We sell motion parts from a catalogue to schools, labs and small workshops that build their own dispensing, inspection and light cutting rigs.
We want to add a motor-driven, single-axis linear slide table, supplied without motor, coupling, switches or cables.

1. Stroke: 550 mm.
2. Load: 50 kg centred on the table, with the slide lying flat, plus a 500 N push along the travel at the table's mounting face.
3. Motor: customers fit their own NEMA 23 motor (57 mm square flange, 38.1 mm spigot, fixing holes on a 47.14 mm square). A common 1.2 N m stepper must give the full push. Some will fit 3 N m, and a stall at homing speed against the end of travel must not break anything.
4. Speed: 200 mm/s with a small servo.
5. Accuracy: within 0.1 mm over any 300 mm of travel.
6. Life: 1,000 km at full load before any guide or drive part wears out.
7. Size without motor: at most 800 mm long, 170 mm wide and 95 mm high. One person must be able to lift it on to a bench, so at most 13 kg.
8. Mounting: it bolts to flat benches and frames whose hole spacing we can't know. Customers' fixtures have M6 clearance holes on a 50 mm grid and need a 100 mm square of them.
9. Customers must be able to add limit switches anywhere along the travel without drilling.
10. Surroundings: dry, indoor, light dust, no coolant or chips. The customer's machine provides the guarding.
11. The owner must be able to regrease the drive without taking it apart.
12. Volume: 300 a year, in one length. This is an economy product. Price decides most orders, so use stock items where they do the job and keep special work for where it earns its place.

# The design

**What the brief loads**

1. *Two cases set the sizes.* In normal work the guides carry 50 kg (490 N) and the drive pushes 500 N. In a stall, a 3 N m motor on a 5 mm lead pushes 3 × 2π / 0.005 = 3.8 kN, ignoring friction. Life is judged on the first case and strength on the second.

**Pushing 500 N from a small motor**

2. *A 16 mm ball screw with 5 mm lead, driven directly.* It needs 500 × 5 / (2π × 0.9) = 442 N mm, or 0.44 N m, against the stepper's 1.2. A belt on a pulley of 60 mm per turn needs 4.8 N m, so it would need a gearbox. A sliding screw at 30% efficiency needs 1.3 N m. A rolled C7 screw suits the accuracy and the price.

3. *Speed.* 200 mm/s is 2,400 rpm. With a 12.9 mm root and 623 mm between supports, fixed at one end, the usual limit, 80% of the whirling speed, is 15.1 × 12.9 / 623² × 10⁷ = 5,000 rpm.

**Carrying 50 kg without sag**

4. *Two SBR16 supported round rails with four open blocks.* Plain 16 mm shafts held only at their ends would sag 245 × 700³ / (48 × 206,000 × 3,217) = 2.6 mm under half the load each. Profile rails are stiffer, but cost more and ask for flatter seats.

5. *Spacing.* The rails stand 90 apart, which leaves 45 between the blocks for the drive. Along the travel the blocks are 96 apart, leaving a 51 gap. The ball nut's flange is 48 wide and can only sit in that gap.

6. *Block load.* The push acts 32 above the screw, so it adds 500 × 32 / 96 / 2 = 83 N to two blocks. With 127 N of weight each, the worst carries 210 N against a rating of 774 N.

**Getting 550 mm of stroke from a 700 mm base**

7. *The carriage runs over the screw's fixed bearing.* The carriage is 150 long, so 700 − 150 = 550. A catalogue bearing support, about 60 wide, can't pass between the guide blocks. The carriage would stop 72 mm short, and base, rails and screw would each grow by a tenth. A special block 38 wide passes between the guide blocks and 1 mm under the carriage.

8. *The nut sits 30 off centre, toward the far end.* At full travel its screw heads stop 2 mm short of the fixed block. A centred nut would cost 28 mm of stroke.

9. *The coupling also lies under the carriage.* The screw's 10 mm end stops 26 mm inside the motor plate. A coupling 30 across and 40 long fits there and adds no length.

**Holding the screw's line and its thrust**

10. *Fixed end.* Two 12 × 28 × 8 angular contact bearings stand back to back against an 8 mm shoulder. Nothing lies between the inner rings, so the lock nut alone sets the preload: 0.5 N m / (0.2 × 12 mm) gives about 200 N. A thrust of 2.8 × 200 = 560 N would lift it, just above the working push.

11. *Fixed block in C45 steel.* Its ears are 4 thick and only 1.5 under the screw heads. They rest on the rails' inner flanges, and four M5 screws clamp block and rails together. Two 5 mm dowels take a stall at 3,800 / (2 × 19.6) = 97 MPa in shear.

12. *Far end.* A 6000 bearing floats in its plate, so the screw can grow when warm.

**A base that bolts down anywhere**

13. *A solid 6063-T6 extrusion, 150 wide and 21 thick.* Two slots underneath, 90 apart, take the customer's bolts at any spacing along the length, side slots take limit switches, and upper slots take the rail screws. At 4.2 kg each, 300 bases use 1.3 t a year, enough to justify a die. Milling the slots from plate would cost cutter time on every base.

14. *Rail seats are milled 1 mm deep.* Each rail is pressed against the seat's inner shoulder, which sets it straight and parallel without gauging.

**Plates and carriage**

15. *End plates: 12 mm 6061-T6, milled.* Each has two dowels and four M6 screws in two rows. The far plate reaches a height of 74, so it stops the carriage yet stays 3 below its top. The motor plate reaches 85, which leaves room above the motor for a lead clip.

16. *Carriage plate: 12 mm 6061-T6.* It has nine M6 holes on the 50 mm grid, as a ring of eight would leave the middle of a fixture's 100 mm square without one. The middle hole and the next one toward the motor pass 1 mm over the fixed block, so they are blind. Its clearance holes accept the blocks and nut housing where they stand, so nothing is forced sideways.

**Making**

- Base: extruded, sawn, seats and ends milled, drilled, reamed, tapped.
- End plates, carriage plate, nut housing: milled, the plates black anodised. At 300 a year a casting tool would not pay, and the bores need machining anyway.
- Fixed block: milled from bar. Both bearing seats and the shoulder are turned in one chucking, so they share one axis.
- Spacer collar: turned.
- Bought: rails with one extra flange hole each, guide blocks, screw and nut with machined ends, bearings, lock nut, circlip, dowels, slot nuts, grease nipple, screws.
- Cables: none supplied. The motor plate has an M4 hole for the lead clip.

**Assembly and service**

1. Press six dowels into the base and slide in 22 slot nuts.
2. Lay the rails against their shoulders, screw them down, and slide on the guide blocks.
3. On the bench, screw the housing to the ball nut and fit the nipple. Add the fixed block with its bearings, the collar and lock nut, then the far bearing and circlip.
4. Lower this set on to its dowels and screw down the ears.
5. Fit both end plates, then the carriage plate from above.
6. Grease, then measure drag and backlash.

To change the screw, take off the motor, coupling, carriage plate and far plate, undo the ear screws and lift the set out. Guide blocks slide off the rail ends.

**Check against the brief**

- Stroke: missed once limit switches are fitted. It is 550 mm between bare metal stops, with nothing to spare. Limit switches set ahead of the stops take their distance from it. Base, rails and screw must grow by that distance, for which the 800 mm limit leaves 76.
- Load and life: met by calculation. Guides 50 × (774 / 210)³ = 2,500 km, taking the rating at 50 km. Ball nut (6,800 / 500)³ million turns × 5 mm = 12,600 km. Fixed bearings, at 560 N, (5,400 / 560)³ million turns × 5 mm = 4,500 km.
- Motor fit: met, with a 38.2 mm bore, a 60 mm square pocket for the flange and four M4 threads on the 47.14 mm square. The motor's screws may enter 8 mm at most, because the carriage meets the plate's inner face there.
- Push from 1.2 N m: met at low speed with 0.44 N m. Stepper torque falls with speed, so the customer must check the motor's curve.
- Stall at 3 N m: to be tested. The upper end screws see 3,800 × 70.5 × 14 / (2 × (7² + 14²)) = 7.7 kN, under their 11.6 kN proof load but over their 6.7 kN preload, so the plate can gap briefly. The housing's four screws hold about 4 × 4 kN × 0.15 = 2.4 kN by friction. Beyond that it can shift within its clearance, and the slide must be homed again. To stop this, the housing needs dowels into the carriage plate, reamed once it stands in line; they aren't in the model yet. Each guide block also takes 3,800 × 26 / 96 / 2 = 515 N, upward on two of them, still to be checked against the maker's static rating for that direction.
- Speed: met, less than half the whirling speed.
- Accuracy: to be tested. C7 allows about 0.05 mm in 300.
- Size: met, 724 × 150 × 85 mm.
- Mass: about 11 kg estimated, to be weighed.
- Mounting: met along the length. Across it the bolt rows are fixed at 90 mm, so a bench with other spacing needs new holes or a single row. One row is enough: four M6 bolts at 1.8 N m clamp with 1.8 / (0.2 × 0.006) = 1,500 N each, and their grip of 4 × 1,500 × 0.15 = 900 N exceeds the 500 N push. The bolts come up from below, so a bench with tapped holes needs clamps in the side slots, which have yet to be designed.
- Fixtures: met, with all nine holes of the 100 mm square and a limit on screw length. The two M6 holes that pass over the fixed block take 9 mm of screw, the others 12.
- Switches: met, by a slot along each side. The customer's bracket must reach up from the slot to the carriage.
- Surroundings: met for light dust only, by the seals on each guide block and the wipers on the nut. Rails and screw are open.
- Regreasing: to be tested. A needle nozzle must enter between the blocks at least 11° flatter than the nipple points, to pass under the carriage's edge.
- Volume: met by the processes chosen. Cost: not costed. Parts, die and machining must be priced before release, as price decides most orders.

Trade-offs I accept:

- The motor plate stands 8 above the carriage, so a fixture that overhangs that end shortens the stroke.
- The fixed block's ear seats are finished to suit each lot of rails, whose flange height varies.
- The screw runs back under load, so upright use needs a braked motor.

design.py (build123d, millimetres) builds the pieces and their assembly, and ends with product, the parts list, where each made piece names the folder of its shop programs. Its other words: bodies: what moves as one, the first standing still; joins: how the copies of a body hold; joints: a tree, each at 0 in the pose drawn; flexible: thin and springy; stops: copies that meet at the end of a range; couples: gears, screws, belts and cables; order: each copy with the way it comes from, and how far; show: about six seconds of the product at work; carries: the load of its use; yearly: how many are made in a year; spec: the ratings, loads, sizes and flows of such a product; tools: tool points with their payload; unit: two parts of one bought reducer or screw. Part 1 of 2:

FILE: design.py
"""Ball screw slide: two SBR16 rails, a 1605 screw, 550 of stroke. Sold bare, for the buyer's NEMA 23 motor."""

import math

from build123d import *


EDGE = 0.5  # broken edges and lead-in chamfers
PITCH = {3: 0.5, 4: 0.7, 5: 0.8, 6: 1.0}  # ISO metric coarse
CLEAR = {3: 3.4, 5: 5.5, 6: 6.6}  # ISO 273 medium
SINK = {5: (10, 5.5), 6: (11, 6.5)}  # counterbores for cap screws: diameter, depth
DRILL_POINT = 140

# Base: a solid extrusion with T-slots
BASE_L, BASE_W = 700, 150
SEAT_Z, SEAT_DEEP, SEAT_W = 20, 1, 41  # a milled seat for each rail, whose foot lies against the inner shoulder
BASE_H = SEAT_Z + SEAT_DEEP
BASE_R, DIE_R = 1, 0.4
SLOT_PITCH, SLOT_DEEP = 30, 9
SLOT_8 = (8.2, 2.1, 16.8, 5)  # mouth, lip, width, end of the upright sides: the 30 series' slot, in the middle and underneath
SLOT_6 = (6.2, 2.8, 11, 6.3)  # narrow enough for a rail's flange to bear on both lips
RAIL_SLOTS = [k * SLOT_PITCH for k in (-2, -1, 1, 2)]
FOOT_SLOT_Y = 1.5 * SLOT_PITCH  # for the buyer's bolts
SIDE_SLOT_Z = 8  # slot 6 in each side, for the drop-in nuts of the buyer's limit switches
PORTS = [(side * y, z) for side in (-1, 1) for y, z in ((15, 7.5), (45, 14.5))]  # M6, in two rows against the carriage's push
PORT_TAP = 17

# Dowels, ISO 8734 m6: they set the fixed block and both end plates on the screw's line
DOWEL_D, DOWEL_L, DOWEL_LEAD, DOWEL_ROUND = 5, 16, 0.8, 0.4
DOWEL_PRESS, DOWEL_SEAT = 4.98, 12  # reamed in the base: 0.012 to 0.032 tight
DOWEL_IN = 10  # pressed in by a hollow punch that stops on the face
DOWEL_FIT, DOWEL_ROOM = 5.02, 7  # F7, in the piece that goes over them
DOWEL_SLOT_L = 7  # an end plate's second hole only keeps it from turning
DOWEL_DRILL, REAM_RUN_OUT = 4.8, 0.5
END_DOWELS = [(side * 59.5, 5.5) for side in (-1, 1)]
FIXED_DOWEL_Y = 14

# Rails: SBR16, bought with the shaft screwed to its support
RAIL_Y = 45
AXIS_H = 25  # shafts and screw above the rails' seats
AXIS_Z = SEAT_Z + AXIS_H
SHAFT_D, SHAFT_L = 16, BASE_L - 1
SUPPORT_L = BASE_L - 4
FOOT_W, FOOT_T = 40, 5
WEB_W, NECK_W, NECK_Z = 18.5, 8, 11.7
CHANNEL_MOUTH, CHANNEL_W, CHANNEL_H = 13, 9.5, 7  # hides the heads of the shaft screws
SCRIBE_W, SCRIBE_DEEP = 1.2, 0.4  # the vee that centres a drill on each flange
RAIL_PITCH = 150
STATIONS = [k * RAIL_PITCH for k in range(-2, 3)]
SHAFT_TAP = 7.5  # M5 from below at each station

# Guide blocks: SBR16UU, bought complete with bush, keepers and set screws
BLOCK_X = 48
BLOCK_L, BLOCK_W, BLOCK_TOP, BLOCK_LOW = 45, 45, 20, 13
LEDGE_W, LEDGE_H = 0.5, 9  # datum edge, on the outer side
RELIEF_W, RELIEF_DEEP = 18, 1
BLOCK_HOLES = [(x, y) for x in (-15, 15) for y in (-16, 16)]
TOP_TAP = 11  # M5 in blocks and nut housing
BUSH_D, BUSH_L, BUSH_OPEN, BUSH_PLAY = 28, 37, 80, 0.04
BUSH_GROOVE_SPAN, BUSH_GROOVE_W, BUSH_GROOVE_D = 26.5, 1.6, 27
BUSH_SEAL_D, BUSH_SEAL_T = 23, 1.5
BALL_D = 25.4 / 8  # in bushes and nut
SLEEVE_BORE, RETAINER_BORE = SHAFT_D + BUSH_PLAY + 2 * BALL_D, SHAFT_D + 0.4
ROW_BALLS, ROW_STEP, ROW_GAP, ROW_BACK = 8, 3.2, 4, 10.1  # an oval circuit: a loaded row, and one that runs back further out
ROW_LEAN = math.degrees(math.asin(ROW_GAP / (SLEEVE_BORE - BALL_D)))
BUSH_CIRCUITS = [90 + angle - ROW_LEAN for angle in (-95, -30, 30, 95)]
KEEPER_T, KEEPER_R, KEEPER_L, KEEPER_W = 0.5, 0.5, 35, 10.5
KEEPER_LIP, KEEPER_TAB_W, KEEPER_TAB_H, KEEPER_END_PLAY = 6.8, 3.2, 2.5, 0.25
KEEPER_PLAY = 0.1  # to the bush's open edge
KEEPER_ANGLE = 90 - BUSH_OPEN / 2
KEEPER_Y = (BLOCK_LOW * math.tan(math.radians(BUSH_OPEN / 2)) + KEEPER_R * math.tan(math.radians(KEEPER_ANGLE / 2))
            - KEEPER_PLAY / math.sin(math.radians(KEEPER_ANGLE)))  # where its bend begins, from the block's middle
KEEPER_SCREW_X, KEEPER_SCREW_Y, KEEPER_TAP = 9, 18, 6.5
KEEPER_SCREWS = [(x, y) for y in (KEEPER_SCREW_Y, -KEEPER_SCREW_Y) for x in (-KEEPER_SCREW_X, KEEPER_SCREW_X)]
TOP_SET = Location((0, 0, BLOCK_TOP - RELIEF_DEEP))  # M5, takes up the bush's play
SIDE_SET = Location((0, BLOCK_W / 2 - LEDGE_W, 0), (-90, 0, 0))  # M5, takes up wear from outside

# Carriage
CARRIAGE_L, CARRIAGE_W = 150, 150
CARRIAGE_T = 12
CARRIAGE_X, CARRIAGE_Z = -19, AXIS_Z + BLOCK_TOP
PAYLOAD_PITCH = 50
PAYLOAD_HOLES = [(i * PAYLOAD_PITCH, j * PAYLOAD_PITCH) for i in (-1, 0, 1) for j in (-1, 0, 1)]  # M6
BLIND_HOLES, BLIND_TAP = [(0, 0), (PAYLOAD_PITCH, 0)], 9  # blind, as they pass 1 over the fixed block: their screws go in 9 at most
THROUGH_HOLES = [hole for hole in PAYLOAD_HOLES if hole not in BLIND_HOLES]
BLOCKS = [(x, y) for y in (-RAIL_Y, RAIL_Y) for x in (-BLOCK_X, BLOCK_X)]
HOUSING_X = -40  # off centre, so that the carriage runs over the fixed block
HOUSING_L, HOUSING_W, HOUSING_LOW, HOUSING_BEVEL = 42, 44.6, 19, 2  # between the guide blocks
HOUSING_HOLES = [(x, y) for x in (-15, 15) for y in (-19, 19)]
FLANGE_TAP = 11.5
FLANGE_RELIEF, FLANGE_RELIEF_DEEP = (18, 40, 5.5), 0.5  # length, width, radius: keeps the plate off the nut's flange
CARRIAGE_SCREWS = ([(bx + x, by + y) for bx, by in BLOCKS for x, y in BLOCK_HOLES]
                   + [(HOUSING_X + x, y) for x, y in HOUSING_HOLES])

# End plates
PLATE_T = 12
PLATE_LOW = 0.5  # above the base's underside, so that the slide stands on its base
FAR_PLATE_H, FAR_PLATE_R = 74, 1
MOTOR_PLATE_H, MOTOR_PLATE_R = 85, 3
PILOT_D, MOTOR_SQUARE = 38.2, 47.14  # NEMA 23: H7, 0.1 over its 38.1 spigot, and M4 holes
MOTOR_HOLES = [(i * MOTOR_SQUARE / 2, AXIS_Z + j * MOTOR_SQUARE / 2) for i in (-1, 1) for j in (-1, 1)]
MOTOR_POCKET, MOTOR_POCKET_R, MOTOR_POCKET_DEEP = 60, 5.5, 4  # in the outer face, for the motor's flange
CLIP_HOLE = (-34, 79)  # M4, for a clip on the motor's lead

# Fixed block; places along it count from its face toward the carriage
FIXED_X, FIXED_L, FIXED_W = 273, 34, 38
FIXED_LOW = AXIS_Z - BASE_H - 0.5  # it rests on the rails' flanges by its ears, just clear of the base
FIXED_FOOT_W = 2 * RAIL_Y - FOOT_W - 1
FIXED_DOWELS = [(FIXED_L / 2, side * FIXED_DOWEL_Y) for side in (-1, 1)]  # they carry the thrust: 3.8 kN if a 3 N m motor stalls
EAR_SPAN = 2 * RAIL_Y - SHAFT_D - 1  # the ears are lowered between the shafts, 0.5 clear of each
EAR_T, EAR_BEVEL, EAR_SINK = 4, 2, 2.5
EAR_Z = FOOT_T - AXIS_H  # finished to suit each lot of rails, so that the bore stands level with their shafts
EAR_Y = RAIL_Y - SLOT_PITCH / 2
EAR_XS = [FIXED_L - (STATIONS[-1] - FIXED_X), STATIONS[-1] - FIXED_X]
EAR_HOLES = [(x, y) for y in (-EAR_Y, EAR_Y) for x in EAR_XS]
EAR_SCREWS = [(FIXED_X + x, y) for x, y in EAR_HOLES]
RAIL_SCREWS = [(x, y) for y in RAIL_SLOTS for x in STATIONS if (x - FIXED_X, y) not in EAR_HOLES]
FIXED_BEARING = (12, 28, 8)  # 7001: bore, outside, width
FAR_BEARING = (10, 26, 8)  # 6000
INNER_RING_T, OUTER_RING_T, BEARING_RIM, BEARING_SEAL_T, BEARING_EDGE, BEARING_PLAY = 2.5, 2, 1.5, 0.8, 0.3, 0.04
BEARING_BALL_D = 4.76
# The outer rings bear on the two faces of a shoulder in the bore. Nothing lies between the inner rings,
# so the lock nut draws them together through the balls, and that is the pair's preload.
SHOULDER_D, SHOULDER_L = 24, 8
PAIR_L = 2 * FIXED_BEARING[2] + SHOULDER_L
COLLAR_D, COLLAR_BORE = 16, 12.1
LOCK_AF, LOCK_D, LOCK_T, LOCK_SET_Z, LOCK_SET_ANGLE = 19, 23, 8, 5.5, 45  # the square nut of a BK12 end

# Ball screw: SFU1605, its ends machined to order for 12 fixed and 10 floating bearings
SCREW_D, LEAD = 16, 5
THREAD_L = FIXED_X + BASE_L / 2
BALL_PCD, TRACK_R = 16.2, 1.65
JOURNAL_L, LOCK_THREAD_L, LOCK_PITCH = 39, 14, 1  # M12 x 1
COUPLING_D, COUPLING_L = 10, 12
FAR_JOURNAL_L, SHAFT_CLIP_T, SHAFT_GROOVE_D, SHAFT_GROOVE_W = 11, 1, 9.6, 1.15  # DIN 471 10 x 1
COLLAR_L = JOURNAL_L - LOCK_T - PAIR_L
NUT_D, NUT_L, NUT_BORE = 28, 42, 16.4
FLANGE_D, FLANGE_T, FLANGE_AF, FLANGE_PCD = 48, 10, 40, 38
FLANGE_X = HOUSING_X + (HOUSING_L + FLANGE_T) / 2
FLANGE_ANGLES = (0, 45, 135, 180, 225, 315)
FLANGE_HOLES = [(FLANGE_PCD / 2 * math.cos(math.radians(a)), FLANGE_PCD / 2 * math.sin(math.radians(a))) for a in FLANGE_ANGLES]
GREASE_ANGLE, GREASE_SEAT, GREASE_TAP, GREASE_WAY = 157.5, 23.5, 8, 3
WIPER_D, WIPER_T = 22, 3
NUT_X = CARRIAGE_X + HOUSING_X + HOUSING_L / 2
TRACK_START = (FIXED_X - NUT_X) % LEAD - 6 * LEAD  # the nut's track, in step with the screw's
RETURN_D, LOADED_BALLS, BALL_ANGLE = 12, 13, 22.6
RETURNS = [(TRACK_START + LEAD * (angle + 180) / 360, angle) for angle in (450, 930, 1410)]  # three circuits, each with its insert
NIPPLE_THREAD, NIPPLE_HEAD, NIPPLE_AF = 6.5, 3, 7  # a needle nozzle reaches it over the front rail, between the blocks

# Fasteners
SET_L, PAD_D, PAD_OUT, PAD_IN = 5, 1.4, 0.7, 0.8  # the lock nut's set screw and its brass pad
SLOT_NUT_L, SLOT_NUT_W, SLOT_NUT_T, SLOT_NUT_BEVEL, SLOT_NUT_END = 17, 10.6, 5, 1.8, 6  # for slot 6
SLOT_NUT_NECK, SLOT_NUT_RIB, SLOT_NUT_BALL, SLOT_NUT_BALL_X, SLOT_NUT_BALL_OUT = 5.9, 0.9, 3, 8.9, 1.2
CAP_HEAD = {5: (8.5, 4), 6: (10, 5)}  # ISO 4762: diameter, key
BUTTON_HEAD = {3: (5.7, 1.65, 2), 5: (9.5, 2.75, 3)}  # ISO 7380: diameter, height, key

UP = (Align.CENTER, Align.CENTER, Align.MIN)
DOWN = (Align.CENTER, Align.CENTER, Align.MAX)


def toward_motor(x, y=0, z=0):
    """A place whose z points along the slide to the motor plate, and whose y points up."""
    return Location(Plane((x, y, z), x_dir=(0, 1, 0), z_dir=(1, 0, 0)))


def toward_far(x, y=0, z=0):
    return Location(Plane((x, y, z), x_dir=(0, -1, 0), z_dir=(-1, 0, 0)))


def downward(x, y, z):
    return Location((x, y, z), (180, 0, 0))


def radial(radius, angle, z):
    """A place on a cylinder about z, whose own z points outward."""
    return Rot(0, 0, angle) * Location((radius, 0, z), (0, 90, 0))


def drilled_depth(d, tapped):
    """The tap drill runs two pitches past the thread."""
    return tapped + 2 * PITCH[d]


def blind_hole(d, depth, core, drilled):
    """What a drill, and the tap or reamer after it, take away below z = 0."""
    point = core / 2 / math.tan(math.radians(DRILL_POINT / 2))
    with BuildPart(mode=Mode.PRIVATE) as hole:
        with BuildSketch(Plane.XZ):
            Polygon((0, 0), (0, -drilled - point), (core / 2, -drilled), (core / 2, -depth), (d / 2, -depth), (d / 2, 0), align=None)
        revolve(axis=Axis.Z)
    return hole.part


def tapped_hole(d, depth):
    return blind_hole(d, depth, d - PITCH[d], drilled_depth(d, depth))


def dowel_hole(d, depth):
    return blind_hole(d, depth, DOWEL_DRILL, depth + REAM_RUN_OUT)


def lead_in(d):
    """The chamfer at the mouth of a bore that opens toward +z."""
    with BuildPart(mode=Mode.PRIVATE) as cone:
        Cone(d / 2 - EDGE, d / 2 + EDGE, 2 * EDGE, align=DOWN)
    return cone.part


def symmetric(half):
    """An outline from its right half."""
    return [*half, *[(-u, v) for u, v in reversed(half)]]


# ---------------------------------------------------------------- frame

def t_slot(mouth, lip, width, side):
    return symmetric([(mouth / 2, -SEAT_DEEP), (mouth / 2, lip), (width / 2, lip), (width / 2, side), (width / 2 - (SLOT_DEEP - side), SLOT_DEEP)])


def base_section():
    """As extruded, before the rails' seats are milled."""
    with BuildSketch(Plane.YZ, mode=Mode.PRIVATE) as section:
        Rectangle(BASE_W, BASE_H, align=(Align.CENTER, Align.MIN))
        with Locations(Location((0, BASE_H), 180), (-FOOT_SLOT_Y, 0), (FOOT_SLOT_Y, 0)):
            Polygon(*t_slot(*SLOT_8), align=None, mode=Mode.SUBTRACT)
        with Locations(*[Location((y, SEAT_Z), 180) for y in RAIL_SLOTS],
                       *[Location((side * BASE_W / 2, SIDE_SLOT_Z), side * 90) for side in (-1, 1)]):
            Polygon(*t_slot(*SLOT_6), align=None, mode=Mode.SUBTRACT)
        fillet([v for v in section.vertices() if abs(v.X) < BASE_W / 2 - BASE_R], DIE_R)
        fillet([v for v in section.vertices() if abs(v.X) > BASE_W / 2 - BASE_R], BASE_R)
    return section.sketch


BASE_ENDS = ((toward_far, -BASE_L / 2), (toward_motor, BASE_L / 2))
DOWELS = [*[Location((FIXED_X + x, y, BASE_H)) for x, y in FIXED_DOWELS], *[end(x, y, z) for end, x in BASE_ENDS for y, z in END_DOWELS]]


def make_base():
    with BuildPart() as base:
        extrude(base_section(), amount=BASE_L / 2, both=True)
        with Locations(*[(0, side * (RAIL_Y + (SEAT_W - FOOT_W) / 2), SEAT_Z) for side in (-1, 1)]):
            Box(BASE_L, SEAT_W, SEAT_DEEP, align=UP, mode=Mode.SUBTRACT)
        with Locations(*[end(x, y, z) for end, x in BASE_ENDS for y, z in PORTS]):
            add(tapped_hole(6, PORT_TAP), mode=Mode.SUBTRACT)
        with Locations(*DOWELS):
            add(dowel_hole(DOWEL_PRESS, DOWEL_SEAT), mode=Mode.SUBTRACT)
            add(lead_in(DOWEL_PRESS), mode=Mode.SUBTRACT)
    return base.part


def end_plate(height, corner):
    """What both end plates share. The face against the base lies on x = 0."""
    with BuildPart(mode=Mode.PRIVATE) as plate:
        with BuildSketch(Plane.YZ) as outline:
            with Locations((0, PLATE_LOW)):
                Rectangle(BASE_W, height - PLATE_LOW, align=(Align.CENTER, Align.MIN))
            fillet(outline.vertices().group_by(Axis.Y)[-1], corner)
        extrude(amount=PLATE_T)
        chamfer(plate.edges().filter_by(Plane.YZ), EDGE)
        with Locations(*[toward_motor(PLATE_T, y, z) for y, z in PORTS]):
            CounterBoreHole(CLEAR[6] / 2, SINK[6][0] / 2, SINK[6][1])
        with Locations(toward_far(0, *END_DOWELS[0])):
            add(dowel_hole(DOWEL_FIT, DOWEL_ROOM), mode=Mode.SUBTRACT)
            add(lead_in(DOWEL_FIT), mode=Mode.SUBTRACT)
        with BuildSketch(toward_far(0, *END_DOWELS[1])):
            SlotOverall(DOWEL_SLOT_L, DOWEL_FIT)
        extrude(amount=-DOWEL_ROOM, mode=Mode.SUBTRACT)
        chamfer(plate.edges(Select.LAST).group_by(Axis.X)[0], EDGE)
    return plate.part


def make_far_plate():
    with BuildPart() as plate:
        add(end_plate(FAR_PLATE_H, FAR_PLATE_R))
        with Locations(toward_far(0, 0, AXIS_Z), toward_motor(PLATE_T, 0, AXIS_Z)):  # H7, right through: the bearing floats
            Hole(FAR_BEARING[1] / 2)
            add(lead_in(FAR_BEARING[1]), mode=Mode.SUBTRACT)
    return plate.part


def make_motor_plate():
    with BuildPart() as plate:
        add(end_plate(MOTOR_PLATE_H, MOTOR_PLATE_R))
        with BuildSketch(toward_motor(PLATE_T, 0, AXIS_Z)):
            RectangleRounded(MOTOR_POCKET, MOTOR_POCKET, MOTOR_POCKET_R)
        extrude(amount=-MOTOR_POCKET_DEEP, mode=Mode.SUBTRACT)
        with Locations(toward_far(0, 0, AXIS_Z), toward_motor(PLATE_T - MOTOR_POCKET_DEEP, 0, AXIS_Z)):
            Hole(PILOT_D / 2)
            add(lead_in(PILOT_D), mode=Mode.SUBTRACT)
        with Locations(*[toward_far(0, y, z) for y, z in [*MOTOR_HOLES, CLIP_HOLE]]):
            Hole(4 / 2)
    return plate.part


# ---------------------------------------------------------------- carriage

def make_carriage_plate():
    with BuildPart() as plate:
        Box(CARRIAGE_L, CARRIAGE_W, CARRIAGE_T, align=UP)
        chamfer(plate.edges().filter_by(Plane.XY), EDGE)
        with Locations(*[(x, y, CARRIAGE_T) for x, y in CARRIAGE_SCREWS]):
            CounterBoreHole(CLEAR[5] / 2, SINK[5][0] / 2, SINK[5][1])
        with Locations(*THROUGH_HOLES):
            Hole(6 / 2)
        with Locations(*[(x, y, CARRIAGE_T) for x, y in BLIND_HOLES]):
            CounterBoreHole((6 - PITCH[6]) / 2, 6 / 2, BLIND_TAP, drilled_depth(6, BLIND_TAP))
        with BuildSketch():
            with Locations((FLANGE_X, 0)):
                RectangleRounded(*FLANGE_RELIEF)
        extrude(amount=FLANGE_RELIEF_DEEP, mode=Mode.SUBTRACT)
    return plate.part


def make_nut_housing():
    with BuildPart() as housing:
        with BuildSketch(Plane.YZ) as section:
            Polygon(*symmetric([(HOUSING_W / 2, -HOUSING_LOW), (HOUSING_W / 2, BLOCK_TOP)]), align=None)
            chamfer(section.vertices().group_by(Axis.Y)[0], HOUSING_BEVEL)
            Circle(NUT_D / 2, mode=Mode.SUBTRACT)  # H7: the pilot for the nut's g6 body
        extrude(amount=HOUSING_L / 2, both=True)
        with Locations(toward_motor(HOUSING_L / 2), toward_far(-HOUSING_L / 2)):
            add(lead_in(NUT_D), mode=Mode.SUBTRACT)
        with Locations(*[(x, y, BLOCK_TOP) for x, y in HOUSING_HOLES]):
            add(tapped_hole(5, TOP_TAP), mode=Mode.SUBTRACT)
        with Locations(*[toward_motor(HOUSING_L / 2, y, z) for y, z in FLANGE_HOLES]):
            add(tapped_hole(5, FLANGE_TAP), mode=Mode.SUBTRACT)
    return housing.part


# ---------------------------------------------------------------- fixed bearing

def make_fixed_block():
    _, seat, width = FIXED_BEARING
    with BuildPart() as block:
        with BuildSketch(Plane.YZ):
            Polygon(*symmetric([(FIXED_FOOT_W / 2 - EDGE, -FIXED_LOW), (FIXED_FOOT_W / 2, EDGE - FIXED_LOW), (FIXED_FOOT_W / 2, EAR_Z),
                                (EAR_SPAN / 2 - EAR_BEVEL, EAR_Z), (EAR_SPAN / 2, EAR_Z + EAR_BEVEL), (EAR_SPAN / 2, EAR_Z + EAR_T),
                                (FIXED_W / 2, EAR_Z + EAR_T), (FIXED_W / 2, FIXED_W / 2)]), align=None)
            Circle(SHOULDER_D / 2, mode=Mode.SUBTRACT)
        extrude(amount=FIXED_L)
        chamfer(block.edges().group_by(Axis.Z)[-1], EDGE)
        for mouth, depth in ((toward_far(0), width), (toward_motor(FIXED_L), FIXED_L - width - SHOULDER_L)):
            with Locations(mouth):
                Cylinder(seat / 2, depth, align=DOWN, mode=Mode.SUBTRACT)  # H7
                add(lead_in(seat), mode=Mode.SUBTRACT)
        with Locations(*[downward(x, y, -FIXED_LOW) for x, y in FIXED_DOWELS]):
            add(dowel_hole(DOWEL_FIT, DOWEL_ROOM), mode=Mode.SUBTRACT)
            add(lead_in(DOWEL_FIT), mode=Mode.SUBTRACT)
        with Locations(*[(x, y, EAR_Z + EAR_T) for x, y in EAR_HOLES]):  # sunk, so that the guide blocks pass over the heads
            CounterBoreHole(CLEAR[5] / 2, SINK[5][0] / 2, EAR_SINK)
    return block.part


def make_spacer_collar():
    """Between the lock nut and the nearer inner ring: it brings the nut's flats and set screw out of the bore."""
    with BuildPart() as collar:
        Cylinder(COLLAR_D / 2, COLLAR_L, align=UP)
        Hole(COLLAR_BORE / 2)
        chamfer(collar.edges().filter_by(GeomType.CIRCLE), BEARING_EDGE)
    return collar.part


# ---------------------------------------------------------------- bought units

def support_section():
    with BuildSketch(Plane.YZ, mode=Mode.PRIVATE) as section:
        Polygon(*symmetric([(FOOT_W / 2, 0), (FOOT_W / 2, FOOT_T), (WEB_W / 2, FOOT_T), (NECK_W / 2, NECK_Z), (NECK_W / 2, AXIS_H)]), align=None)
        Polygon(*symmetric([(CHANNEL_MOUTH / 2, 0), (CHANNEL_W / 2, CHANNEL_H)]), align=None, mode=Mode.SUBTRACT)
        fillet(section.vertices(), EDGE)
        with Locations((0, AXIS_H)):  # the shaft's cradle
            Circle(SHAFT_D / 2, mode=Mode.SUBTRACT)
        with Locations((-SLOT_PITCH / 2, FOOT_T), (SLOT_PITCH / 2, FOOT_T)):
            Polygon((-SCRIBE_W / 2, 0), (0, -SCRIBE_DEEP), (SCRIBE_W / 2, 0), align=None, mode=Mode.SUBTRACT)
    return section.sketch


def support_holes(inner):
    """The flange holes. The flange on side inner (1 or -1) has one more, for the fixed block."""
    return [(x, side * SLOT_PITCH / 2) for x in STATIONS for side in (-1, 1)] + [(FIXED_X + EAR_XS[0], inner * SLOT_PITCH / 2)]


def make_front_support():
    with BuildPart() as support:
        extrude(support_section(), amount=SUPPORT_L / 2, both=True)
        with Locations(*support_holes(1), *[(x, 0) for x in STATIONS]):
            Hole(CLEAR[5] / 2)
    return support.part


def make_rear_support():
    front = make_front_support()
    with BuildPart() as support:
        mirror(front, about=Plane.XZ)
    return support.part


def make_rail_shaft():
    with BuildPart() as shaft:
        with BuildSketch(Plane.YZ):
            Circle(SHAFT_D / 2)
        extrude(amount=SHAFT_L / 2, both=True)
        chamfer(shaft.edges().filter_by(GeomType.CIRCLE), 2 * EDGE)  # leads the balls on
        with Locations(*[downward(x, 0, -SHAFT_D / 2) for x in STATIONS]):
            add(tapped_hole(5, SHAFT_TAP), mode=Mode.SUBTRACT)
    return shaft.part


def opening():
    """The wedge by which bush and block clear the rail support."""
    half = BUSH_D * math.tan(math.radians(BUSH_OPEN / 2))
    return [(0, 0), (-half, -BUSH_D), (half, -BUSH_D)]


def block_section():
    side, ledge = BLOCK_W / 2, BLOCK_TOP - LEDGE_H
    with BuildSketch(Plane.YZ, mode=Mode.PRIVATE) as section:
        Polygon((-side, -BLOCK_LOW), (side - LEDGE_W, -BLOCK_LOW), (side - LEDGE_W, ledge - LEDGE_W), (side, ledge),
                (side, BLOCK_TOP), (-side, BLOCK_TOP), align=None)
        fillet(section.vertices(), EDGE)
        with Locations((0, BLOCK_TOP)):
            Polygon(*symmetric([(RELIEF_W / 2, -RELIEF_DEEP), (RELIEF_W / 2 + RELIEF_DEEP, 0)]), align=None, mode=Mode.SUBTRACT)
        Circle(BUSH_D / 2, mode=Mode.SUBTRACT)
        Polygon(*opening(), align=None, mode=Mode.SUBTRACT)
    return section.sketch


def make_guide_block():
    with BuildPart() as block:
        extrude(block_section(), amount=BLOCK_L / 2, both=True)
        with Locations(toward_motor(BLOCK_L / 2), toward_far(-BLOCK_L / 2)):
            add(lead_in(BUSH_D), mode=Mode.SUBTRACT)
        with Locations(*[(x, y, BLOCK_TOP) for x, y in BLOCK_HOLES]):
            add(tapped_hole(5, TOP_TAP), mode=Mode.SUBTRACT)
        with Locations(*[downward(x, y, -BLOCK_LOW) for x, y in KEEPER_SCREWS]):
            add(tapped_hole(3, KEEPER_TAP), mode=Mode.SUBTRACT)
        with Locations(TOP_SET, SIDE_SET):
            Hole(5 / 2, BUSH_D / 2)
    return block.part


def make_keeper():
    """Screwed under the block. Its lip lies along the bush's open edge, and two tabs close over the bush's ends."""
    inside = BUSH_L / 2 + KEEPER_END_PLAY
    lip = Location((0, 0, KEEPER_T + KEEPER_R), (-KEEPER_ANGLE, 0, 0)) * Location((0, 0, -KEEPER_T - KEEPER_R))
    with BuildPart() as keeper:
        Box(KEEPER_L, KEEPER_W, KEEPER_T, align=(Align.CENTER, Align.MIN, Align.MIN))
        with BuildSketch(Plane.XZ):
            Rectangle(KEEPER_L, KEEPER_T, align=(Align.CENTER, Align.MIN))
        revolve(axis=Axis((0, 0, KEEPER_T + KEEPER_R), (-1, 0, 0)), revolution_arc=KEEPER_ANGLE)
        with Locations(lip):
            Box(KEEPER_L, KEEPER_LIP, KEEPER_T, align=(Align.CENTER, Align.MAX, Align.MIN))
        with BuildSketch(lip * Location(Plane.XZ.offset(KEEPER_LIP))) as tabs:
            Rectangle(2 * (inside + KEEPER_T), KEEPER_T + KEEPER_TAB_H, align=(Align.CENTER, Align.MIN))
            fillet(tabs.vertices().group_by(Axis.Y)[0], KEEPER_R + KEEPER_T)
            with Locations((0, KEEPER_T)):
                RectangleRounded(2 * inside, 2 * KEEPER_TAB_H, KEEPER_R, align=(Align.CENTER, Align.MIN), mode=Mode.SUBTRACT)
        extrude(amount=-KEEPER_TAB_W)
        with Locations(*[(x, KEEPER_SCREW_Y - KEEPER_Y) for x in (-KEEPER_SCREW_X, KEEPER_SCREW_X)]):
            Hole(CLEAR[3] / 2)
    return keeper.part


def track_turn():
    """One right-hand turn of the ball track."""
    with BuildPart(mode=Mode.PRIVATE) as turn:
        with BuildLine() as helix:
            Helix(LEAD, LEAD, BALL_PCD / 2)
        with BuildSketch(Plane.XZ):
            with Locations((BALL_PCD / 2, 0)):
                Circle(TRACK_R)
        sweep(path=helix.line, is_frenet=True)
    return turn.part


def make_ball_screw():
    """Along z, the shoulder for the fixed bearings on z = 0 and the rolled track below it."""
    with BuildPart() as screw:
        Cylinder(SCREW_D / 2, THREAD_L, align=DOWN, rotation=(0, 0, 90))
        chamfer(screw.edges().filter_by(GeomType.CIRCLE), EDGE)
        for d, length in ((FIXED_BEARING[0], JOURNAL_L), (COUPLING_D, JOURNAL_L + COUPLING_L)):
            Cylinder(d / 2, length, align=UP)
            chamfer(screw.edges().sort_by(Axis.Z)[-1], EDGE)
        with Locations((0, 0, -THREAD_L)):
            Cylinder(FAR_BEARING[0] / 2, FAR_JOURNAL_L, align=DOWN)
        chamfer(screw.edges().sort_by(Axis.Z)[0], EDGE)
        with BuildSketch(Plane.XY.offset(-THREAD_L - FAR_BEARING[2])):
            Circle(SCREW_D / 2)
            Circle(SHAFT_GROOVE_D / 2, mode=Mode.SUBTRACT)
        extrude(amount=-SHAFT_GROOVE_W, mode=Mode.SUBTRACT)
        with Locations(*[(0, 0, -k * LEAD) for k in range(math.ceil(THREAD_L / LEAD) + 1)]):
            add(track_turn(), mode=Mode.SUBTRACT)
    return screw.part


GREASE_PORT = radial(GREASE_SEAT, GREASE_ANGLE, FLANGE_T / 2)


def make_ball_nut():
    """The flange stands on z = 0, and the body hangs below it."""
    with BuildPart() as nut:
        with BuildSketch():
            Circle(FLANGE_D / 2)
            Rectangle(FLANGE_D, FLANGE_AF, mode=Mode.INTERSECT)
            with Locations(*FLANGE_HOLES):
                Circle(CLEAR[5] / 2, mode=Mode.SUBTRACT)
        extrude(amount=FLANGE_T)
        Cylinder(NUT_D / 2 - 0.01, NUT_L - FLANGE_T, align=DOWN)  # g6
        chamfer(nut.edges().sort_by(Axis.Z)[0], EDGE)
        Cylinder(NUT_BORE / 2, 2 * NUT_L, rotation=(0, 0, 90), mode=Mode.SUBTRACT)
        with Locations(*[(0, 0, TRACK_START + k * LEAD) for k in range(6)]):
            add(track_turn(), mode=Mode.SUBTRACT)
        with Locations((0, 0, FLANGE_T), downward(0, 0, FLANGE_T - NUT_L)):
            Hole(WIPER_D / 2, WIPER_T)
        with Locations(*[radial(NUT_D / 2, angle, z) for z, angle in RETURNS]):
            Hole(RETURN_D / 2, NUT_D / 2)
        with Locations(GREASE_PORT):
            Cylinder(FLANGE_T / 2 - EDGE, FLANGE_T, align=UP, mode=Mode.SUBTRACT)
            CounterBoreHole(GREASE_WAY / 2, 6 / 2, GREASE_TAP, GREASE_SEAT)
    return nut.part


def make_nut_wiper():
    with BuildPart() as wiper:
        Cylinder(WIPER_D / 2, WIPER_T, align=UP)
        Hole(SCREW_D / 2 + 0.1)
    return wiper.part


def nut_circuit():
    """The ball centres of one circuit, about its insert on +x: most of a turn in the track, then three that cross the crest."""
    first = 180 - BALL_ANGLE * (LOADED_BALLS - 1) / 2
    rise = LEAD * (180 - first) / 360
    over = (SCREW_D + BALL_D) / 2 + 0.1
    loaded = [(BALL_PCD / 2, first + k * BALL_ANGLE, LEAD * k * BALL_ANGLE / 360 - rise) for k in range(LOADED_BALLS)]
    crossing = [(over - 0.4 * abs(k), k * first / 2, -0.7 * k * rise) for k in (-1, 0, 1)]
    return [radial(*ball).position for ball in loaded + crossing]


def make_nut_balls():
    with BuildPart() as balls:
        with Locations(*nut_circuit()):
            Sphere(BALL_D / 2)
    return balls.part


def make_return_insert():
    centres = nut_circuit()
    with BuildPart() as insert:
        Cylinder(NUT_D / 2 - 0.2, 2 * RETURN_D, rotation=(0, 0, 180))
        Hole(NUT_BORE / 2)
        with Locations(radial(0, 0, 0)):
            Cylinder(RETURN_D / 2, NUT_D, align=UP, mode=Mode.INTERSECT)
        with BuildSketch(Plane.YZ):  # the channel that leads the balls back by one turn
            SlotCenterPoint((0, 0), (centres[0].Y, centres[0].Z), BALL_D + EDGE)
        extrude(amount=SCREW_D / 2 + 2 * TRACK_R, mode=Mode.SUBTRACT)
    return insert.part


def make_grease_nipple():
    """DIN 3405 A, M6: the funnel type."""
    with BuildPart() as nipple:
        with BuildSketch(Plane.XZ):
            Polygon((1.25, -NIPPLE_THREAD), (2.4, -NIPPLE_THREAD), (3, 0.6 - NIPPLE_THREAD), (3, NIPPLE_HEAD), (2.8, NIPPLE_HEAD),
                    (1, 1.2), (0, 1.2), (0, 0), (1.25, 0), align=None)
        revolve(axis=Axis.Z)
        with BuildSketch():
            RegularPolygon(NIPPLE_AF / 2, 6, major_radius=False, rotation=30)
            Circle(6 / 2, mode=Mode.SUBTRACT)
        extrude(amount=NIPPLE_HEAD)
    return nipple.part


def make_ball_bush():
    with BuildPart() as bush:
        Cylinder(BUSH_D / 2, BUSH_L)
        chamfer(bush.edges().filter_by(GeomType.CIRCLE), EDGE)
        with BuildSketch(*[Plane.XY.offset(side * (BUSH_GROOVE_SPAN - BUSH_GROOVE_W) / 2) for side in (-1, 1)]):
            Circle(BUSH_D)
            Circle(BUSH_GROOVE_D / 2, mode=Mode.SUBTRACT)
        extrude(amount=BUSH_GROOVE_W / 2, both=True, mode=Mode.SUBTRACT)
        with Locations((0, 0, BUSH_L / 2), downward(0, 0, -BUSH_L / 2)):
            Hole(BUSH_SEAL_D / 2, BUSH_SEAL_T)
        with BuildSketch():
            Circle(SLEEVE_BORE / 2)
            Polygon(*opening(), align=None)
            with Locations(*[Rot(0, 0, angle) * Pos(ROW_BACK, -ROW_GAP / 4) for angle in BUSH_CIRCUITS]):
                SlotCenterToCenter(ROW_GAP / 2, 2 * TRACK_R, rotation=90)  # relieves the rows that run back
        extrude(amount=BUSH_L, both=True, mode=Mode.SUBTRACT)
    return bush.part


def make_bush_retainer():
    run = ROW_BALLS * ROW_STEP - ROW_GAP / 2
    with BuildPart() as retainer:
        with BuildSketch():
            Circle(SLEEVE_BORE / 2)
            Circle(RETAINER_BORE / 2, mode=Mode.SUBTRACT)
            Polygon(*opening(), align=None, mode=Mode.SUBTRACT)
        extrude(amount=BUSH_L / 2 - BUSH_SEAL_T, both=True)
        with BuildSketch(*[radial(ROW_BACK - BALL_D / 2, angle, 0) for angle in BUSH_CIRCUITS]):
            SlotCenterToCenter(run, ROW_GAP + 2 * TRACK_R)
            SlotCenterToCenter(run, ROW_GAP - 2 * TRACK_R, mode=Mode.SUBTRACT)
        extrude(amount=BALL_D, mode=Mode.SUBTRACT)
        with BuildSketch(*[radial(0, angle, 0) for angle in BUSH_CIRCUITS]):  # windows for the loaded rows
            with Locations((0, ROW_GAP / 2)):
                SlotCenterToCenter((ROW_BALLS - 1) * ROW_STEP, 0.9 * BALL_D)
        extrude(amount=BUSH_D / 2, mode=Mode.SUBTRACT)
    return retainer.part


def make_bush_balls():
    row = [(k - (ROW_BALLS - 1) / 2) * ROW_STEP for k in range(ROW_BALLS)]
    with BuildPart() as balls:
        with Locations(*[Rot(0, 0, angle) for angle in BUSH_CIRCUITS]):
            with Locations(*[radial((SLEEVE_BORE - BALL_D) / 2, ROW_LEAN, z) for z in row],
                           *[(ROW_BACK, -ROW_GAP / 2, z) for z in row],
                           *[(ROW_BACK, 0, end * (ROW_BALLS * ROW_STEP + ROW_GAP / 2) / 2) for end in (-1, 1)]):
                Sphere(BALL_D / 2)
    return balls.part


def make_bush_seal():
    with BuildPart() as seal:
        with BuildSketch():
            Circle(BUSH_SEAL_D / 2)
            Circle((SHAFT_D + BUSH_PLAY) / 2, mode=Mode.SUBTRACT)
            Polygon(*opening(), align=None, mode=Mode.SUBTRACT)
        extrude(amount=BUSH_SEAL_T)
    return seal.part


def ball_circle(bore, outside):
    return ((bore + outside) / 2 + INNER_RING_T - OUTER_RING_T) / 2


def make_inner_ring(bore, outside, width, angular=False):
    """In a preloaded angular contact bearing the balls bear on one flank of each groove, so it has no end play."""
    with BuildPart() as ring:
        Cylinder(bore / 2 + INNER_RING_T, width, align=UP)
        Hole(bore / 2)
        with Locations((0, 0, (width + angular * BEARING_PLAY) / 2)):
            Torus(ball_circle(bore, outside), (BEARING_BALL_D + BEARING_PLAY) / 2, mode=Mode.SUBTRACT)
    return ring.part


def make_outer_ring(bore, outside, width, angular=False):
    """An angular contact ring has its low shoulder at z = 0, and its back, which takes the thrust, on top."""
    with BuildPart() as ring:
        Cylinder(outside / 2, width, align=UP)
        chamfer(ring.edges().filter_by(GeomType.CIRCLE), BEARING_EDGE)
        Hole(outside / 2 - OUTER_RING_T)
        with Locations((0, 0, (width - angular * BEARING_PLAY) / 2)):
            Torus(ball_circle(bore, outside), (BEARING_BALL_D + BEARING_PLAY) / 2, mode=Mode.SUBTRACT)
        with Locations((0, 0, width), downward(0, 0, 0)):
            Hole(outside / 2 - BEARING_RIM, BEARING_EDGE + BEARING_SEAL_T)
        if angular:
            Cylinder(outside / 2 - BEARING_RIM, width / 2, align=UP, mode=Mode.SUBTRACT)
    return ring.part


def make_caged_balls(bore, outside, width):
    with BuildPart() as balls:
        with Locations((0, 0, width / 2)):
            Torus(ball_circle(bore, outside), BEARING_BALL_D / 2)  # the ring that the balls sweep as they go round
    return balls.part


def make_bearing_seal(bore, outside, width):
    with BuildPart() as seal:
        Cylinder(outside / 2 - BEARING_RIM, BEARING_SEAL_T, align=UP)
        Hole((bore + BEARING_PLAY) / 2 + INNER_RING_T)
    return seal.part


def make_shaft_circlip():
    """DIN 471 10 x 1, sprung into its groove."""
    seat, back, lug, gap, eye = SHAFT_GROOVE_D / 2, 1.8, 3.3, 2.4, 1.5
    with BuildPart() as ring:
        with BuildSketch():
            with Locations((0, 0.2 * back)):
                Circle(seat + 0.8 * back)
            with PolarLocations(seat + lug / 2 - 0.3, 2, start_angle=243, angular_range=108):
                Circle(lug / 2)
                Circle(eye / 2, mode=Mode.SUBTRACT)
            Circle(seat, mode=Mode.SUBTRACT)
            Rectangle(gap, seat + lug, align=(Align.CENTER, Align.MAX), mode=Mode.SUBTRACT)
        extrude(amount=SHAFT_CLIP_T)
    return ring.part


def make_dowel():
    """The end with the lead, which is pressed in, lies on z = 0."""
    with BuildPart() as dowel:
        with Locations((0, 0, DOWEL_LEAD)):
            Cylinder(DOWEL_D / 2, DOWEL_L - DOWEL_LEAD, align=UP)
        fillet(dowel.edges().sort_by(Axis.Z)[-1], DOWEL_ROUND)
        Cone(DOWEL_D / 2 - DOWEL_LEAD * math.tan(math.radians(15)), DOWEL_D / 2, DOWEL_LEAD, align=UP)
    return dowel.part


def make_slot_nut():
    """Its shoulders lie on z = 0. A sprung ball on the slot's floor keeps it in place until its screw is in."""
    side, neck = SLOT_NUT_W / 2, SLOT_NUT_NECK / 2
    with BuildPart() as nut:
        with BuildSketch(Plane.YZ.offset(-SLOT_NUT_END)):
            Polygon(*symmetric([(side - SLOT_NUT_BEVEL, -SLOT_NUT_T), (side, SLOT_NUT_BEVEL - SLOT_NUT_T), (side, 0),
                                (neck, 0), (neck, SLOT_NUT_RIB)]), align=None)
        extrude(amount=SLOT_NUT_L)
        with Locations((SLOT_NUT_BALL_X, 0, SLOT_NUT_BALL / 2 - SLOT_NUT_T - SLOT_NUT_BALL_OUT)):
            Sphere(SLOT_NUT_BALL / 2)
        Hole(5 / 2)
    return nut.part


def make_cap_screw(d, length):
    head, key = CAP_HEAD[d]
    with BuildPart() as screw:
        Cylinder(head / 2, d, align=UP)
        Cylinder(d / 2, length, align=DOWN)
        rims = screw.edges().filter_by(GeomType.CIRCLE).sort_by(Axis.Z)
        chamfer([rims[0], rims[-1]], 0.1 * d)
        with BuildSketch(Plane.XY.offset(d)):
            RegularPolygon(key / 2, 6, major_radius=False)
        extrude(amount=-0.55 * d, mode=Mode.SUBTRACT)
    return screw.part


def make_button_screw(d, length):
    head, height, key = BUTTON_HEAD[d]
    rim, crown, tip = (head / 2, 0.15 * height), (0.2 * head, height), 0.12 * d
    with BuildPart() as screw:
        with BuildSketch(Plane.XZ):
            with BuildLine():
                Polyline(crown, (0, height), (0, -length), (d / 2 - tip, -length), (d / 2, tip - length), (d / 2, 0), (head / 2, 0), rim)
                RadiusArc(rim, crown, -0.6 * head)
            make_face()
        revolve(axis=Axis.Z)
        with BuildSketch(Plane.XY.offset(height)):
            RegularPolygon(key / 2, 6, major_radius=False)
        extrude(amount=-0.7 * height, mode=Mode.SUBTRACT)
    return screw.part


def make_set_screw(d, length):
    """ISO 4026."""
    with BuildPart() as screw:
        Cylinder(d / 2, length, align=DOWN)
        chamfer(screw.edges().sort_by(Axis.Z)[0], 0.12 * d)
        with BuildSketch():
            RegularPolygon(d / 4, 6, major_radius=False)
        extrude(amount=-0.4 * length, mode=Mode.SUBTRACT)
    return screw.part


LOCK_SET = radial(LOCK_D / 2, LOCK_SET_ANGLE, LOCK_SET_Z)


def make_lock_nut():
    with BuildPart() as nut:
        Cylinder(LOCK_D / 2, LOCK_T, align=UP)
        Hole(FIXED_BEARING[0] / 2)  # M12 x 1
        chamfer(nut.edges().filter_by(GeomType.CIRCLE), BEARING_EDGE)
        Box(LOCK_AF, LOCK_AF, LOCK_T, align=UP, mode=Mode.INTERSECT)
        with Locations(LOCK_SET):
            Hole(3 / 2, LOCK_D / 2)
    return nut.part


def make_lock_screw():
    """The face of its brass pad lies on z = 0."""
    with BuildPart() as screw:
        with Locations((0, 0, PAD_OUT)):
            Cylinder(3 / 2, SET_L - PAD_OUT, align=UP)
            chamfer(screw.edges().filter_by(GeomType.CIRCLE), 0.6 * PITCH[3])
            Cylinder(PAD_D / 2, PAD_IN, align=UP, mode=Mode.SUBTRACT)
        with BuildSketch(Plane.XY.offset(SET_L)):
            RegularPolygon(1.5 / 2, 6, major_radius=False)
        extrude(amount=-0.4 * SET_L, mode=Mode.SUBTRACT)
    return screw.part


def make_lock_pad():
    with BuildPart() as pad:
        Cylinder(PAD_D / 2, PAD_OUT + PAD_IN, align=UP)
    return pad.part

# ---------------------------------------------------------------- assembly


if __name__ == "__main__":
    carriage = Location((CARRIAGE_X, 0, CARRIAGE_Z))
    blocks = [Location((CARRIAGE_X + x, y, AXIS_Z), (0, 0, 0 if y > 0 else 180)) for x, y in BLOCKS]
    nut = toward_motor(NUT_X, 0, AXIS_Z)
    fixed = toward_motor(FIXED_X, 0, AXIS_Z)
    far = toward_far(-BASE_L / 2, 0, AXIS_Z)
    pair = [fixed, fixed * downward(0, 0, PAIR_L)]
    lock = fixed * Pos(0, 0, JOURNAL_L - LOCK_T)
    lock_set = lock * radial(FIXED_BEARING[0] / 2, LOCK_SET_ANGLE, LOCK_SET_Z)
    seal_seats = [Pos(0, 0, BEARING_EDGE), Pos(0, 0, FAR_BEARING[2] - BEARING_EDGE - BEARING_SEAL_T)]

    shaft, guide_block, keeper = make_rail_shaft(), make_guide_block(), make_keeper()
    bush, bush_seal, wiper, return_insert = make_ball_bush(), make_bush_seal(), make_nut_wiper(), make_return_insert()
    inner_ring, outer_ring = (make(*FIXED_BEARING, angular=True) for make in (make_inner_ring, make_outer_ring))
    caged_balls = make_caged_balls(*FIXED_BEARING)
    fixed_seal, far_seal = make_bearing_seal(*FIXED_BEARING), make_bearing_seal(*FAR_BEARING)
    retainer, bush_balls, nut_balls = make_bush_retainer(), make_bush_balls(), make_nut_balls()
    slot_nut, dowel = make_slot_nut(), make_dowel()
    cap_m5x16, cap_m5x20, cap_m6x20 = (make_cap_screw(*size) for size in ((5, 16), (5, 20), (6, 20)))
    button_m3x6, button_m5x12, button_m5x14 = (make_button_screw(*size) for size in ((3, 6), (5, 12), (5, 14)))
    set_m5x5, set_m5x8 = make_set_screw(5, 5), make_set_screw(5, 8)

    assembly = Compound(children=[
        Location((0, 0, 0)) * make_base(),  # Base-1
        *[place * Pos(0, 0, -DOWEL_IN) * dowel for place in DOWELS],  # Dowel
        *[Location((x, y, SEAT_Z - SLOT_6[1])) * slot_nut for x, y in RAIL_SCREWS + EAR_SCREWS],  # Slot nut
        Location((0, -RAIL_Y, SEAT_Z)) * make_front_support(),  # Front support-1
        Location((0, RAIL_Y, SEAT_Z)) * make_rear_support(),  # Rear support-1
        *[Location((0, y, AXIS_Z)) * shaft for y in (-RAIL_Y, RAIL_Y)],  # Rail shaft
        *[downward(x, y, SEAT_Z + CHANNEL_H) * cap_m5x16 for y in (-RAIL_Y, RAIL_Y) for x in STATIONS],  # Shaft screw
        *[Location((x, y, SEAT_Z + FOOT_T)) * button_m5x12 for x, y in RAIL_SCREWS],  # Rail screw
        Location((-BASE_L / 2, 0, 0), (0, 0, 180)) * make_far_plate(),  # Far plate-1
        Location((BASE_L / 2, 0, 0)) * make_motor_plate(),  # Motor plate-1
        *[end(x, y, z) * Pos(0, 0, PLATE_T - SINK[6][1]) * cap_m6x20 for end, x in BASE_ENDS for y, z in PORTS],  # End screw

        carriage * make_carriage_plate(),  # Carriage plate-1
        *[carriage * Pos(x, y, CARRIAGE_T - SINK[5][1]) * cap_m5x16 for x, y in CARRIAGE_SCREWS],  # Carriage screw
        *[block * guide_block for block in blocks],  # Guide block
        *[block * toward_motor(0) * bush for block in blocks],  # Ball bush
        *[block * toward_motor(0) * retainer for block in blocks],  # Bush retainer
        *[block * toward_motor(0) * bush_balls for block in blocks],  # Bush balls
        *[block * toward_motor(x) * bush_seal for block in blocks for x in (-BUSH_L / 2, BUSH_L / 2 - BUSH_SEAL_T)],  # Bush seal
        *[block * Rot(0, 0, turn) * Pos(0, KEEPER_Y, -BLOCK_LOW - KEEPER_T) * keeper for block in blocks for turn in (0, 180)],  # Keeper
        *[block * downward(x, y, -BLOCK_LOW - KEEPER_T) * button_m3x6 for block in blocks for x, y in KEEPER_SCREWS],  # Keeper screw
        *[block * TOP_SET * set_m5x5 for block in blocks],  # Top set screw
        *[block * SIDE_SET * set_m5x8 for block in blocks],  # Side set screw
        Location((CARRIAGE_X + HOUSING_X, 0, AXIS_Z)) * make_nut_housing(),  # Nut housing-1
        nut * make_ball_nut(),  # Ball nut-1
        *[nut * Pos(0, 0, z) * wiper for z in (FLANGE_T - NUT_L, FLANGE_T - WIPER_T)],  # Nut wiper
        *[nut * Location((0, 0, z), (0, 0, angle)) * return_insert for z, angle in RETURNS],  # Return insert
        *[nut * Location((0, 0, z), (0, 0, angle)) * nut_balls for z, angle in RETURNS],  # Nut balls
        nut * GREASE_PORT * make_grease_nipple(),  # Grease nipple-1
        *[nut * Pos(u, v, FLANGE_T) * cap_m5x20 for u, v in FLANGE_HOLES],  # Flange screw

        fixed * make_ball_screw(),  # Ball screw-1
        Location((FIXED_X, 0, AXIS_Z)) * make_fixed_block(),  # Fixed block-1
        *[Location((x, y, SEAT_Z + FOOT_T + EAR_T - EAR_SINK)) * button_m5x14 for x, y in EAR_SCREWS],  # Ear screw
        *[place * outer_ring for place in pair],  # Fixed bearing outer
        *[place * inner_ring for place in pair],  # Fixed bearing inner
        *[place * caged_balls for place in pair],  # Fixed bearing balls
        *[place * seat * fixed_seal for place in pair for seat in seal_seats],  # Fixed bearing seal
        fixed * Pos(0, 0, PAIR_L) * make_spacer_collar(),  # Spacer collar-1
        lock * make_lock_nut(),  # Lock nut-1
        lock_set * make_lock_screw(),  # Lock screw-1
        lock_set * make_lock_pad(),  # Lock pad-1
        far * make_outer_ring(*FAR_BEARING),  # Far bearing outer-1
        far * make_inner_ring(*FAR_BEARING),  # Far bearing inner-1
        far * make_caged_balls(*FAR_BEARING),  # Far bearing balls-1
        *[far * seat * far_seal for seat in seal_seats],  # Far bearing seal
        far * Pos(0, 0, FAR_BEARING[2]) * make_shaft_circlip(),  # Shaft circlip-1
    ])


# ---------------------------------------------------------------- product

def copies(name, count, lot=0):
    """The names of count copies; lot picks the first, second ... such set."""
    return [f"{name}-{lot * count + k + 1}" for k in range(count)]


def thread(male, d, pitch, start, end):
    return {"male": male, "d": d, "pitch": pitch, "from": list(start), "to": list(end)}


def tapped(d, mouth, depth):
    return thread(False, d, PITCH[d], mouth.position, (mouth * Pos(0, 0, -depth)).position)


def shank(d, length):
    return [thread(True, d, PITCH[d], (0, 0, 0), (0, 0, -length))]


def made(folder, material, finish):
    return {"folder": folder, "material": material, "finish": finish}


def put(names, way, travel):
    return {"put": names, "from": way, "travel": travel}


ABOVE, MOTOR_END, FAR_END = [0, 0, 1], [1, 0, 0], [-1, 0, 0]


def rail(k, support):
    return [support, *copies("Rail shaft", 1, k), *copies("Shaft screw", len(STATIONS), k)]


def guide(k):
    parts = {"Guide block": 1, "Ball bush": 1, "Bush retainer": 1, "Bush balls": 1, "Bush seal": 2,
             "Keeper": 2, "Keeper screw": len(KEEPER_SCREWS), "Top set screw": 1, "Side set screw": 1}
    return [name for part, count in parts.items() for name in copies(part, count, k)]


def bearing(name, k=0):
    return [f"{name} {part}-{k + 1}" for part in ("outer", "inner", "balls")] + copies(f"{name} seal", 2, k)


HALF_STROKE = (BASE_L - CARRIAGE_L) / 2
TRAVEL = [-HALF_STROKE - CARRIAGE_X, HALF_STROKE - CARRIAGE_X]
FEED = -LEAD / 360  # mm a degree: right hand
SCREW_SET = f"ball screw and nut 16 x 5, SFU1605 C7, thread {THREAD_L:g} long, 6.8 kN"
RAIL = "SBR16 supported round rail, 700 long, assembled, with one more flange hole to order"
GUIDE = "SBR16UU open linear ball bearing block, 45 x 45 x 33, 774 N"
ANGULAR = "angular contact ball bearing 7001AC-2RS, 12 x 28 x 8, 5.4 kN"
RADIAL = "deep groove ball bearing 6000-2RS, 10 x 26 x 8, 4.6 kN"
LOCK_NUT = "square lock nut M12 x 1 for BK12 screw ends, 19 x 8, with brass-tipped set screw"
EXTRUDED, PLATE = "aluminium 6063-T6", "aluminium 6061-T6"
BRIGHT, BLACK = "aluminium", "black anodised"

# The slide is sold with no motor, coupling, switch or cable, so it has no drives and no circuit.
# It is an open part of the buyer's machine, which must guard it, and brake it if it stands upright: the screw runs back under load.
product = {
    "name": "Ball screw linear slide, SBR16 rails, 1605 screw, 550 stroke",
    "yearly": 300,
    "pieces": {
        "Base": made("base", EXTRUDED, BRIGHT),
        "Far plate": made("far_plate", PLATE, BLACK),
        "Motor plate": made("motor_plate", PLATE, BLACK),
        "Carriage plate": made("carriage_plate", PLATE, BLACK),
        "Nut housing": made("nut_housing", PLATE, BRIGHT),
        "Fixed block": made("fixed_block", "steel C45", "blackened steel"),
        "Spacer collar": made("spacer_collar", "free-cutting steel 11SMnPb30", "blackened steel"),
        "Front support": {"bought": RAIL, "material": EXTRUDED, "finish": BRIGHT, "grams": 470},
        "Rear support": {"bought": RAIL, "material": EXTRUDED, "finish": BRIGHT, "grams": 470},
        "Rail shaft": {"bought": RAIL, "material": "hardened shaft steel", "finish": "chrome", "grams": 1100, "threads": [
            tapped(5, downward(x, 0, -SHAFT_D / 2), SHAFT_TAP) for x in STATIONS]},
        "Shaft screw": {"bought": RAIL, "material": "steel", "finish": "blackened steel", "grams": 4.4, "threads": shank(5, 16)},
        "Guide block": {"bought": GUIDE, "material": EXTRUDED, "finish": BRIGHT, "grams": 97, "threads": [
            *[tapped(5, Pos(x, y, BLOCK_TOP), TOP_TAP) for x, y in BLOCK_HOLES],
            *[tapped(3, downward(x, y, -BLOCK_LOW), KEEPER_TAP) for x, y in KEEPER_SCREWS],
            *[tapped(5, place, place.position.length - BUSH_D / 2) for place in (TOP_SET, SIDE_SET)]]},
        "Ball bush": {"bought": GUIDE, "material": "bearing steel", "finish": "ground steel", "grams": 42},
        "Bush retainer": {"bought": GUIDE, "material": "acetal (POM)", "finish": "black plastic", "grams": 3.5},
        "Bush balls": {"bought": GUIDE, "material": "bearing steel", "finish": "chrome", "grams": 9.5},
        "Bush seal": {"bought": GUIDE, "material": "rubber NBR", "finish": "black rubber", "grams": 0.3},
        "Keeper": {"bought": GUIDE, "material": "steel DC01", "finish": "zinc steel", "grams": 2.5},
        "Keeper screw": {"bought": GUIDE, "material": "steel", "finish": "zinc steel", "grams": 0.5, "threads": shank(3, 6)},
        "Top set screw": {"bought": GUIDE, "material": "steel, 45H", "finish": "blackened steel", "grams": 0.7, "threads": shank(5, 5)},
        "Side set screw": {"bought": GUIDE, "material": "steel, 45H", "finish": "blackened steel", "grams": 1.1, "threads": shank(5, 8)},
        "Ball screw": {"bought": SCREW_SET, "material": "bearing steel", "finish": "polished steel", "grams": 860, "threads": [
            thread(True, FIXED_BEARING[0], LOCK_PITCH, (0, 0, JOURNAL_L - LOCK_THREAD_L), (0, 0, JOURNAL_L))]},
        "Ball nut": {"bought": SCREW_SET, "material": "bearing steel", "finish": "grey steel", "grams": 170, "threads": [
            tapped(6, GREASE_PORT, GREASE_TAP)]},
        "Nut wiper": {"bought": SCREW_SET, "material": "acetal (POM)", "finish": "white plastic", "grams": 0.7},
        "Return insert": {"bought": SCREW_SET, "material": "acetal (POM)", "finish": "#c0281e plastic", "grams": 0.6},
        "Nut balls": {"bought": SCREW_SET, "material": "bearing steel", "finish": "chrome", "grams": 2.1},
        "Grease nipple": {"bought": "funnel grease nipple M6, DIN 3405 A, straight", "material": "zinc steel", "finish": "zinc steel",
                          "grams": 1.8, "threads": [thread(True, 6, PITCH[6], (0, 0, -NIPPLE_THREAD), (0, 0, 0))]},
        "Fixed bearing outer": {"bought": ANGULAR, "material": "bearing steel", "finish": "ground steel", "grams": 10},
        "Fixed bearing balls": {"bought": ANGULAR, "material": "bearing steel", "finish": "chrome", "grams": 4},
        "Fixed bearing inner": {"bought": ANGULAR, "material": "bearing steel", "finish": "ground steel", "grams": 6},
        "Fixed bearing seal": {"bought": ANGULAR, "material": "rubber NBR", "finish": "black rubber", "grams": 0.3},
        "Far bearing outer": {"bought": RADIAL, "material": "bearing steel", "finish": "ground steel", "grams": 9},
        "Far bearing balls": {"bought": RADIAL, "material": "bearing steel", "finish": "chrome", "grams": 4},
        "Far bearing inner": {"bought": RADIAL, "material": "bearing steel", "finish": "ground steel", "grams": 5},
        "Far bearing seal": {"bought": RADIAL, "material": "rubber NBR", "finish": "black rubber", "grams": 0.3},
        # The circlip flexes only in the pliers, and is a rigid stop once in its groove
        "Shaft circlip": {"bought": "shaft circlip DIN 471 10 x 1, groove 9.6 x 1.1", "material": "spring steel",
                          "finish": "blackened spring steel", "grams": 0.4, "flexible": True},
        "Slot nut": {"bought": "T-slot nut for profile, slot 6, M5, drop-in with ball, steel", "material": "mild steel", "finish": "zinc steel",
                     "grams": 6.4, "threads": [thread(False, 5, PITCH[5], (0, 0, SLOT_NUT_RIB), (0, 0, -SLOT_NUT_T))]},
        "Dowel": {"bought": "hardened dowel pin 5 m6 x 16, steel, ISO 8734", "material": "hardened steel, 60 HRC", "finish": "ground steel",
                  "grams": 2.47},
        "Lock nut": {"bought": LOCK_NUT, "material": "steel C45", "finish": "blackened steel", "grams": 14,
                     "threads": [thread(False, FIXED_BEARING[0], LOCK_PITCH, (0, 0, 0), (0, 0, LOCK_T)),
                                 tapped(3, LOCK_SET, (LOCK_D - FIXED_BEARING[0]) / 2)]},
        "Lock screw": {"bought": LOCK_NUT, "material": "steel, 45H", "finish": "black steel", "grams": 0.17,
                       "threads": [thread(True, 3, PITCH[3], (0, 0, PAD_OUT), (0, 0, SET_L))]},
        "Lock pad": {"bought": LOCK_NUT, "material": "brass", "finish": "brass", "grams": 0.02},
        # Every screw goes in with medium threadlocker: M6 at 8 N m, M5 at 4.
        "Rail screw": {"bought": "ISO7380 M5x12", "finish": "blackened steel"},
        "Ear screw": {"bought": "ISO7380 M5x14", "finish": "blackened steel"},
        "End screw": {"bought": "ISO4762 M6x20", "finish": "zinc steel"},  # class 8.8: they take a stalled motor's push
        "Carriage screw": {"bought": "ISO4762 M5x16", "finish": "stainless steel"},
        "Flange screw": {"bought": "ISO4762 M5x20", "finish": "blackened steel"},
    },
    "bodies": {
        "frame": ["Base-1"],
        "screw": ["Ball screw-1", *copies("Fixed bearing inner", 2), "Spacer collar-1", "Lock nut-1",
                  "Lock screw-1", "Lock pad-1", "Far bearing inner-1", "Shaft circlip-1",
                  *copies("Fixed bearing balls", 2), "Far bearing balls-1"],
        "carriage": ["Carriage plate-1", *copies("Carriage screw", len(CARRIAGE_SCREWS)),
                     *[name for k in range(len(BLOCKS)) for name in guide(k)], "Nut housing-1", "Ball nut-1", *copies("Nut balls", 3),
                     *copies("Nut wiper", 2), *copies("Return insert", 3), "Grease nipple-1", *copies("Flange screw", 6)],
    },
    "joins": [[name, "Base-1", "press"] for name in copies("Dowel", len(DOWELS))],
    "joints": [
        {"name": "screw", "type": "hinge", "on": "frame", "moves": "screw", "at": [FIXED_X, 0, AXIS_Z], "axis": [1, 0, 0],
         "range": [TRAVEL[1] / FEED, TRAVEL[0] / FEED]},
        {"name": "travel", "type": "slide", "on": "frame", "moves": "carriage", "at": [CARRIAGE_X, 0, AXIS_Z], "axis": [1, 0, 0],
         "range": TRAVEL},
    ],
    "couples": [{"follows": "travel", "drive": "screw", "ratio": FEED, "between": ["Ball nut-1", "Ball screw-1"], "unit": True}],
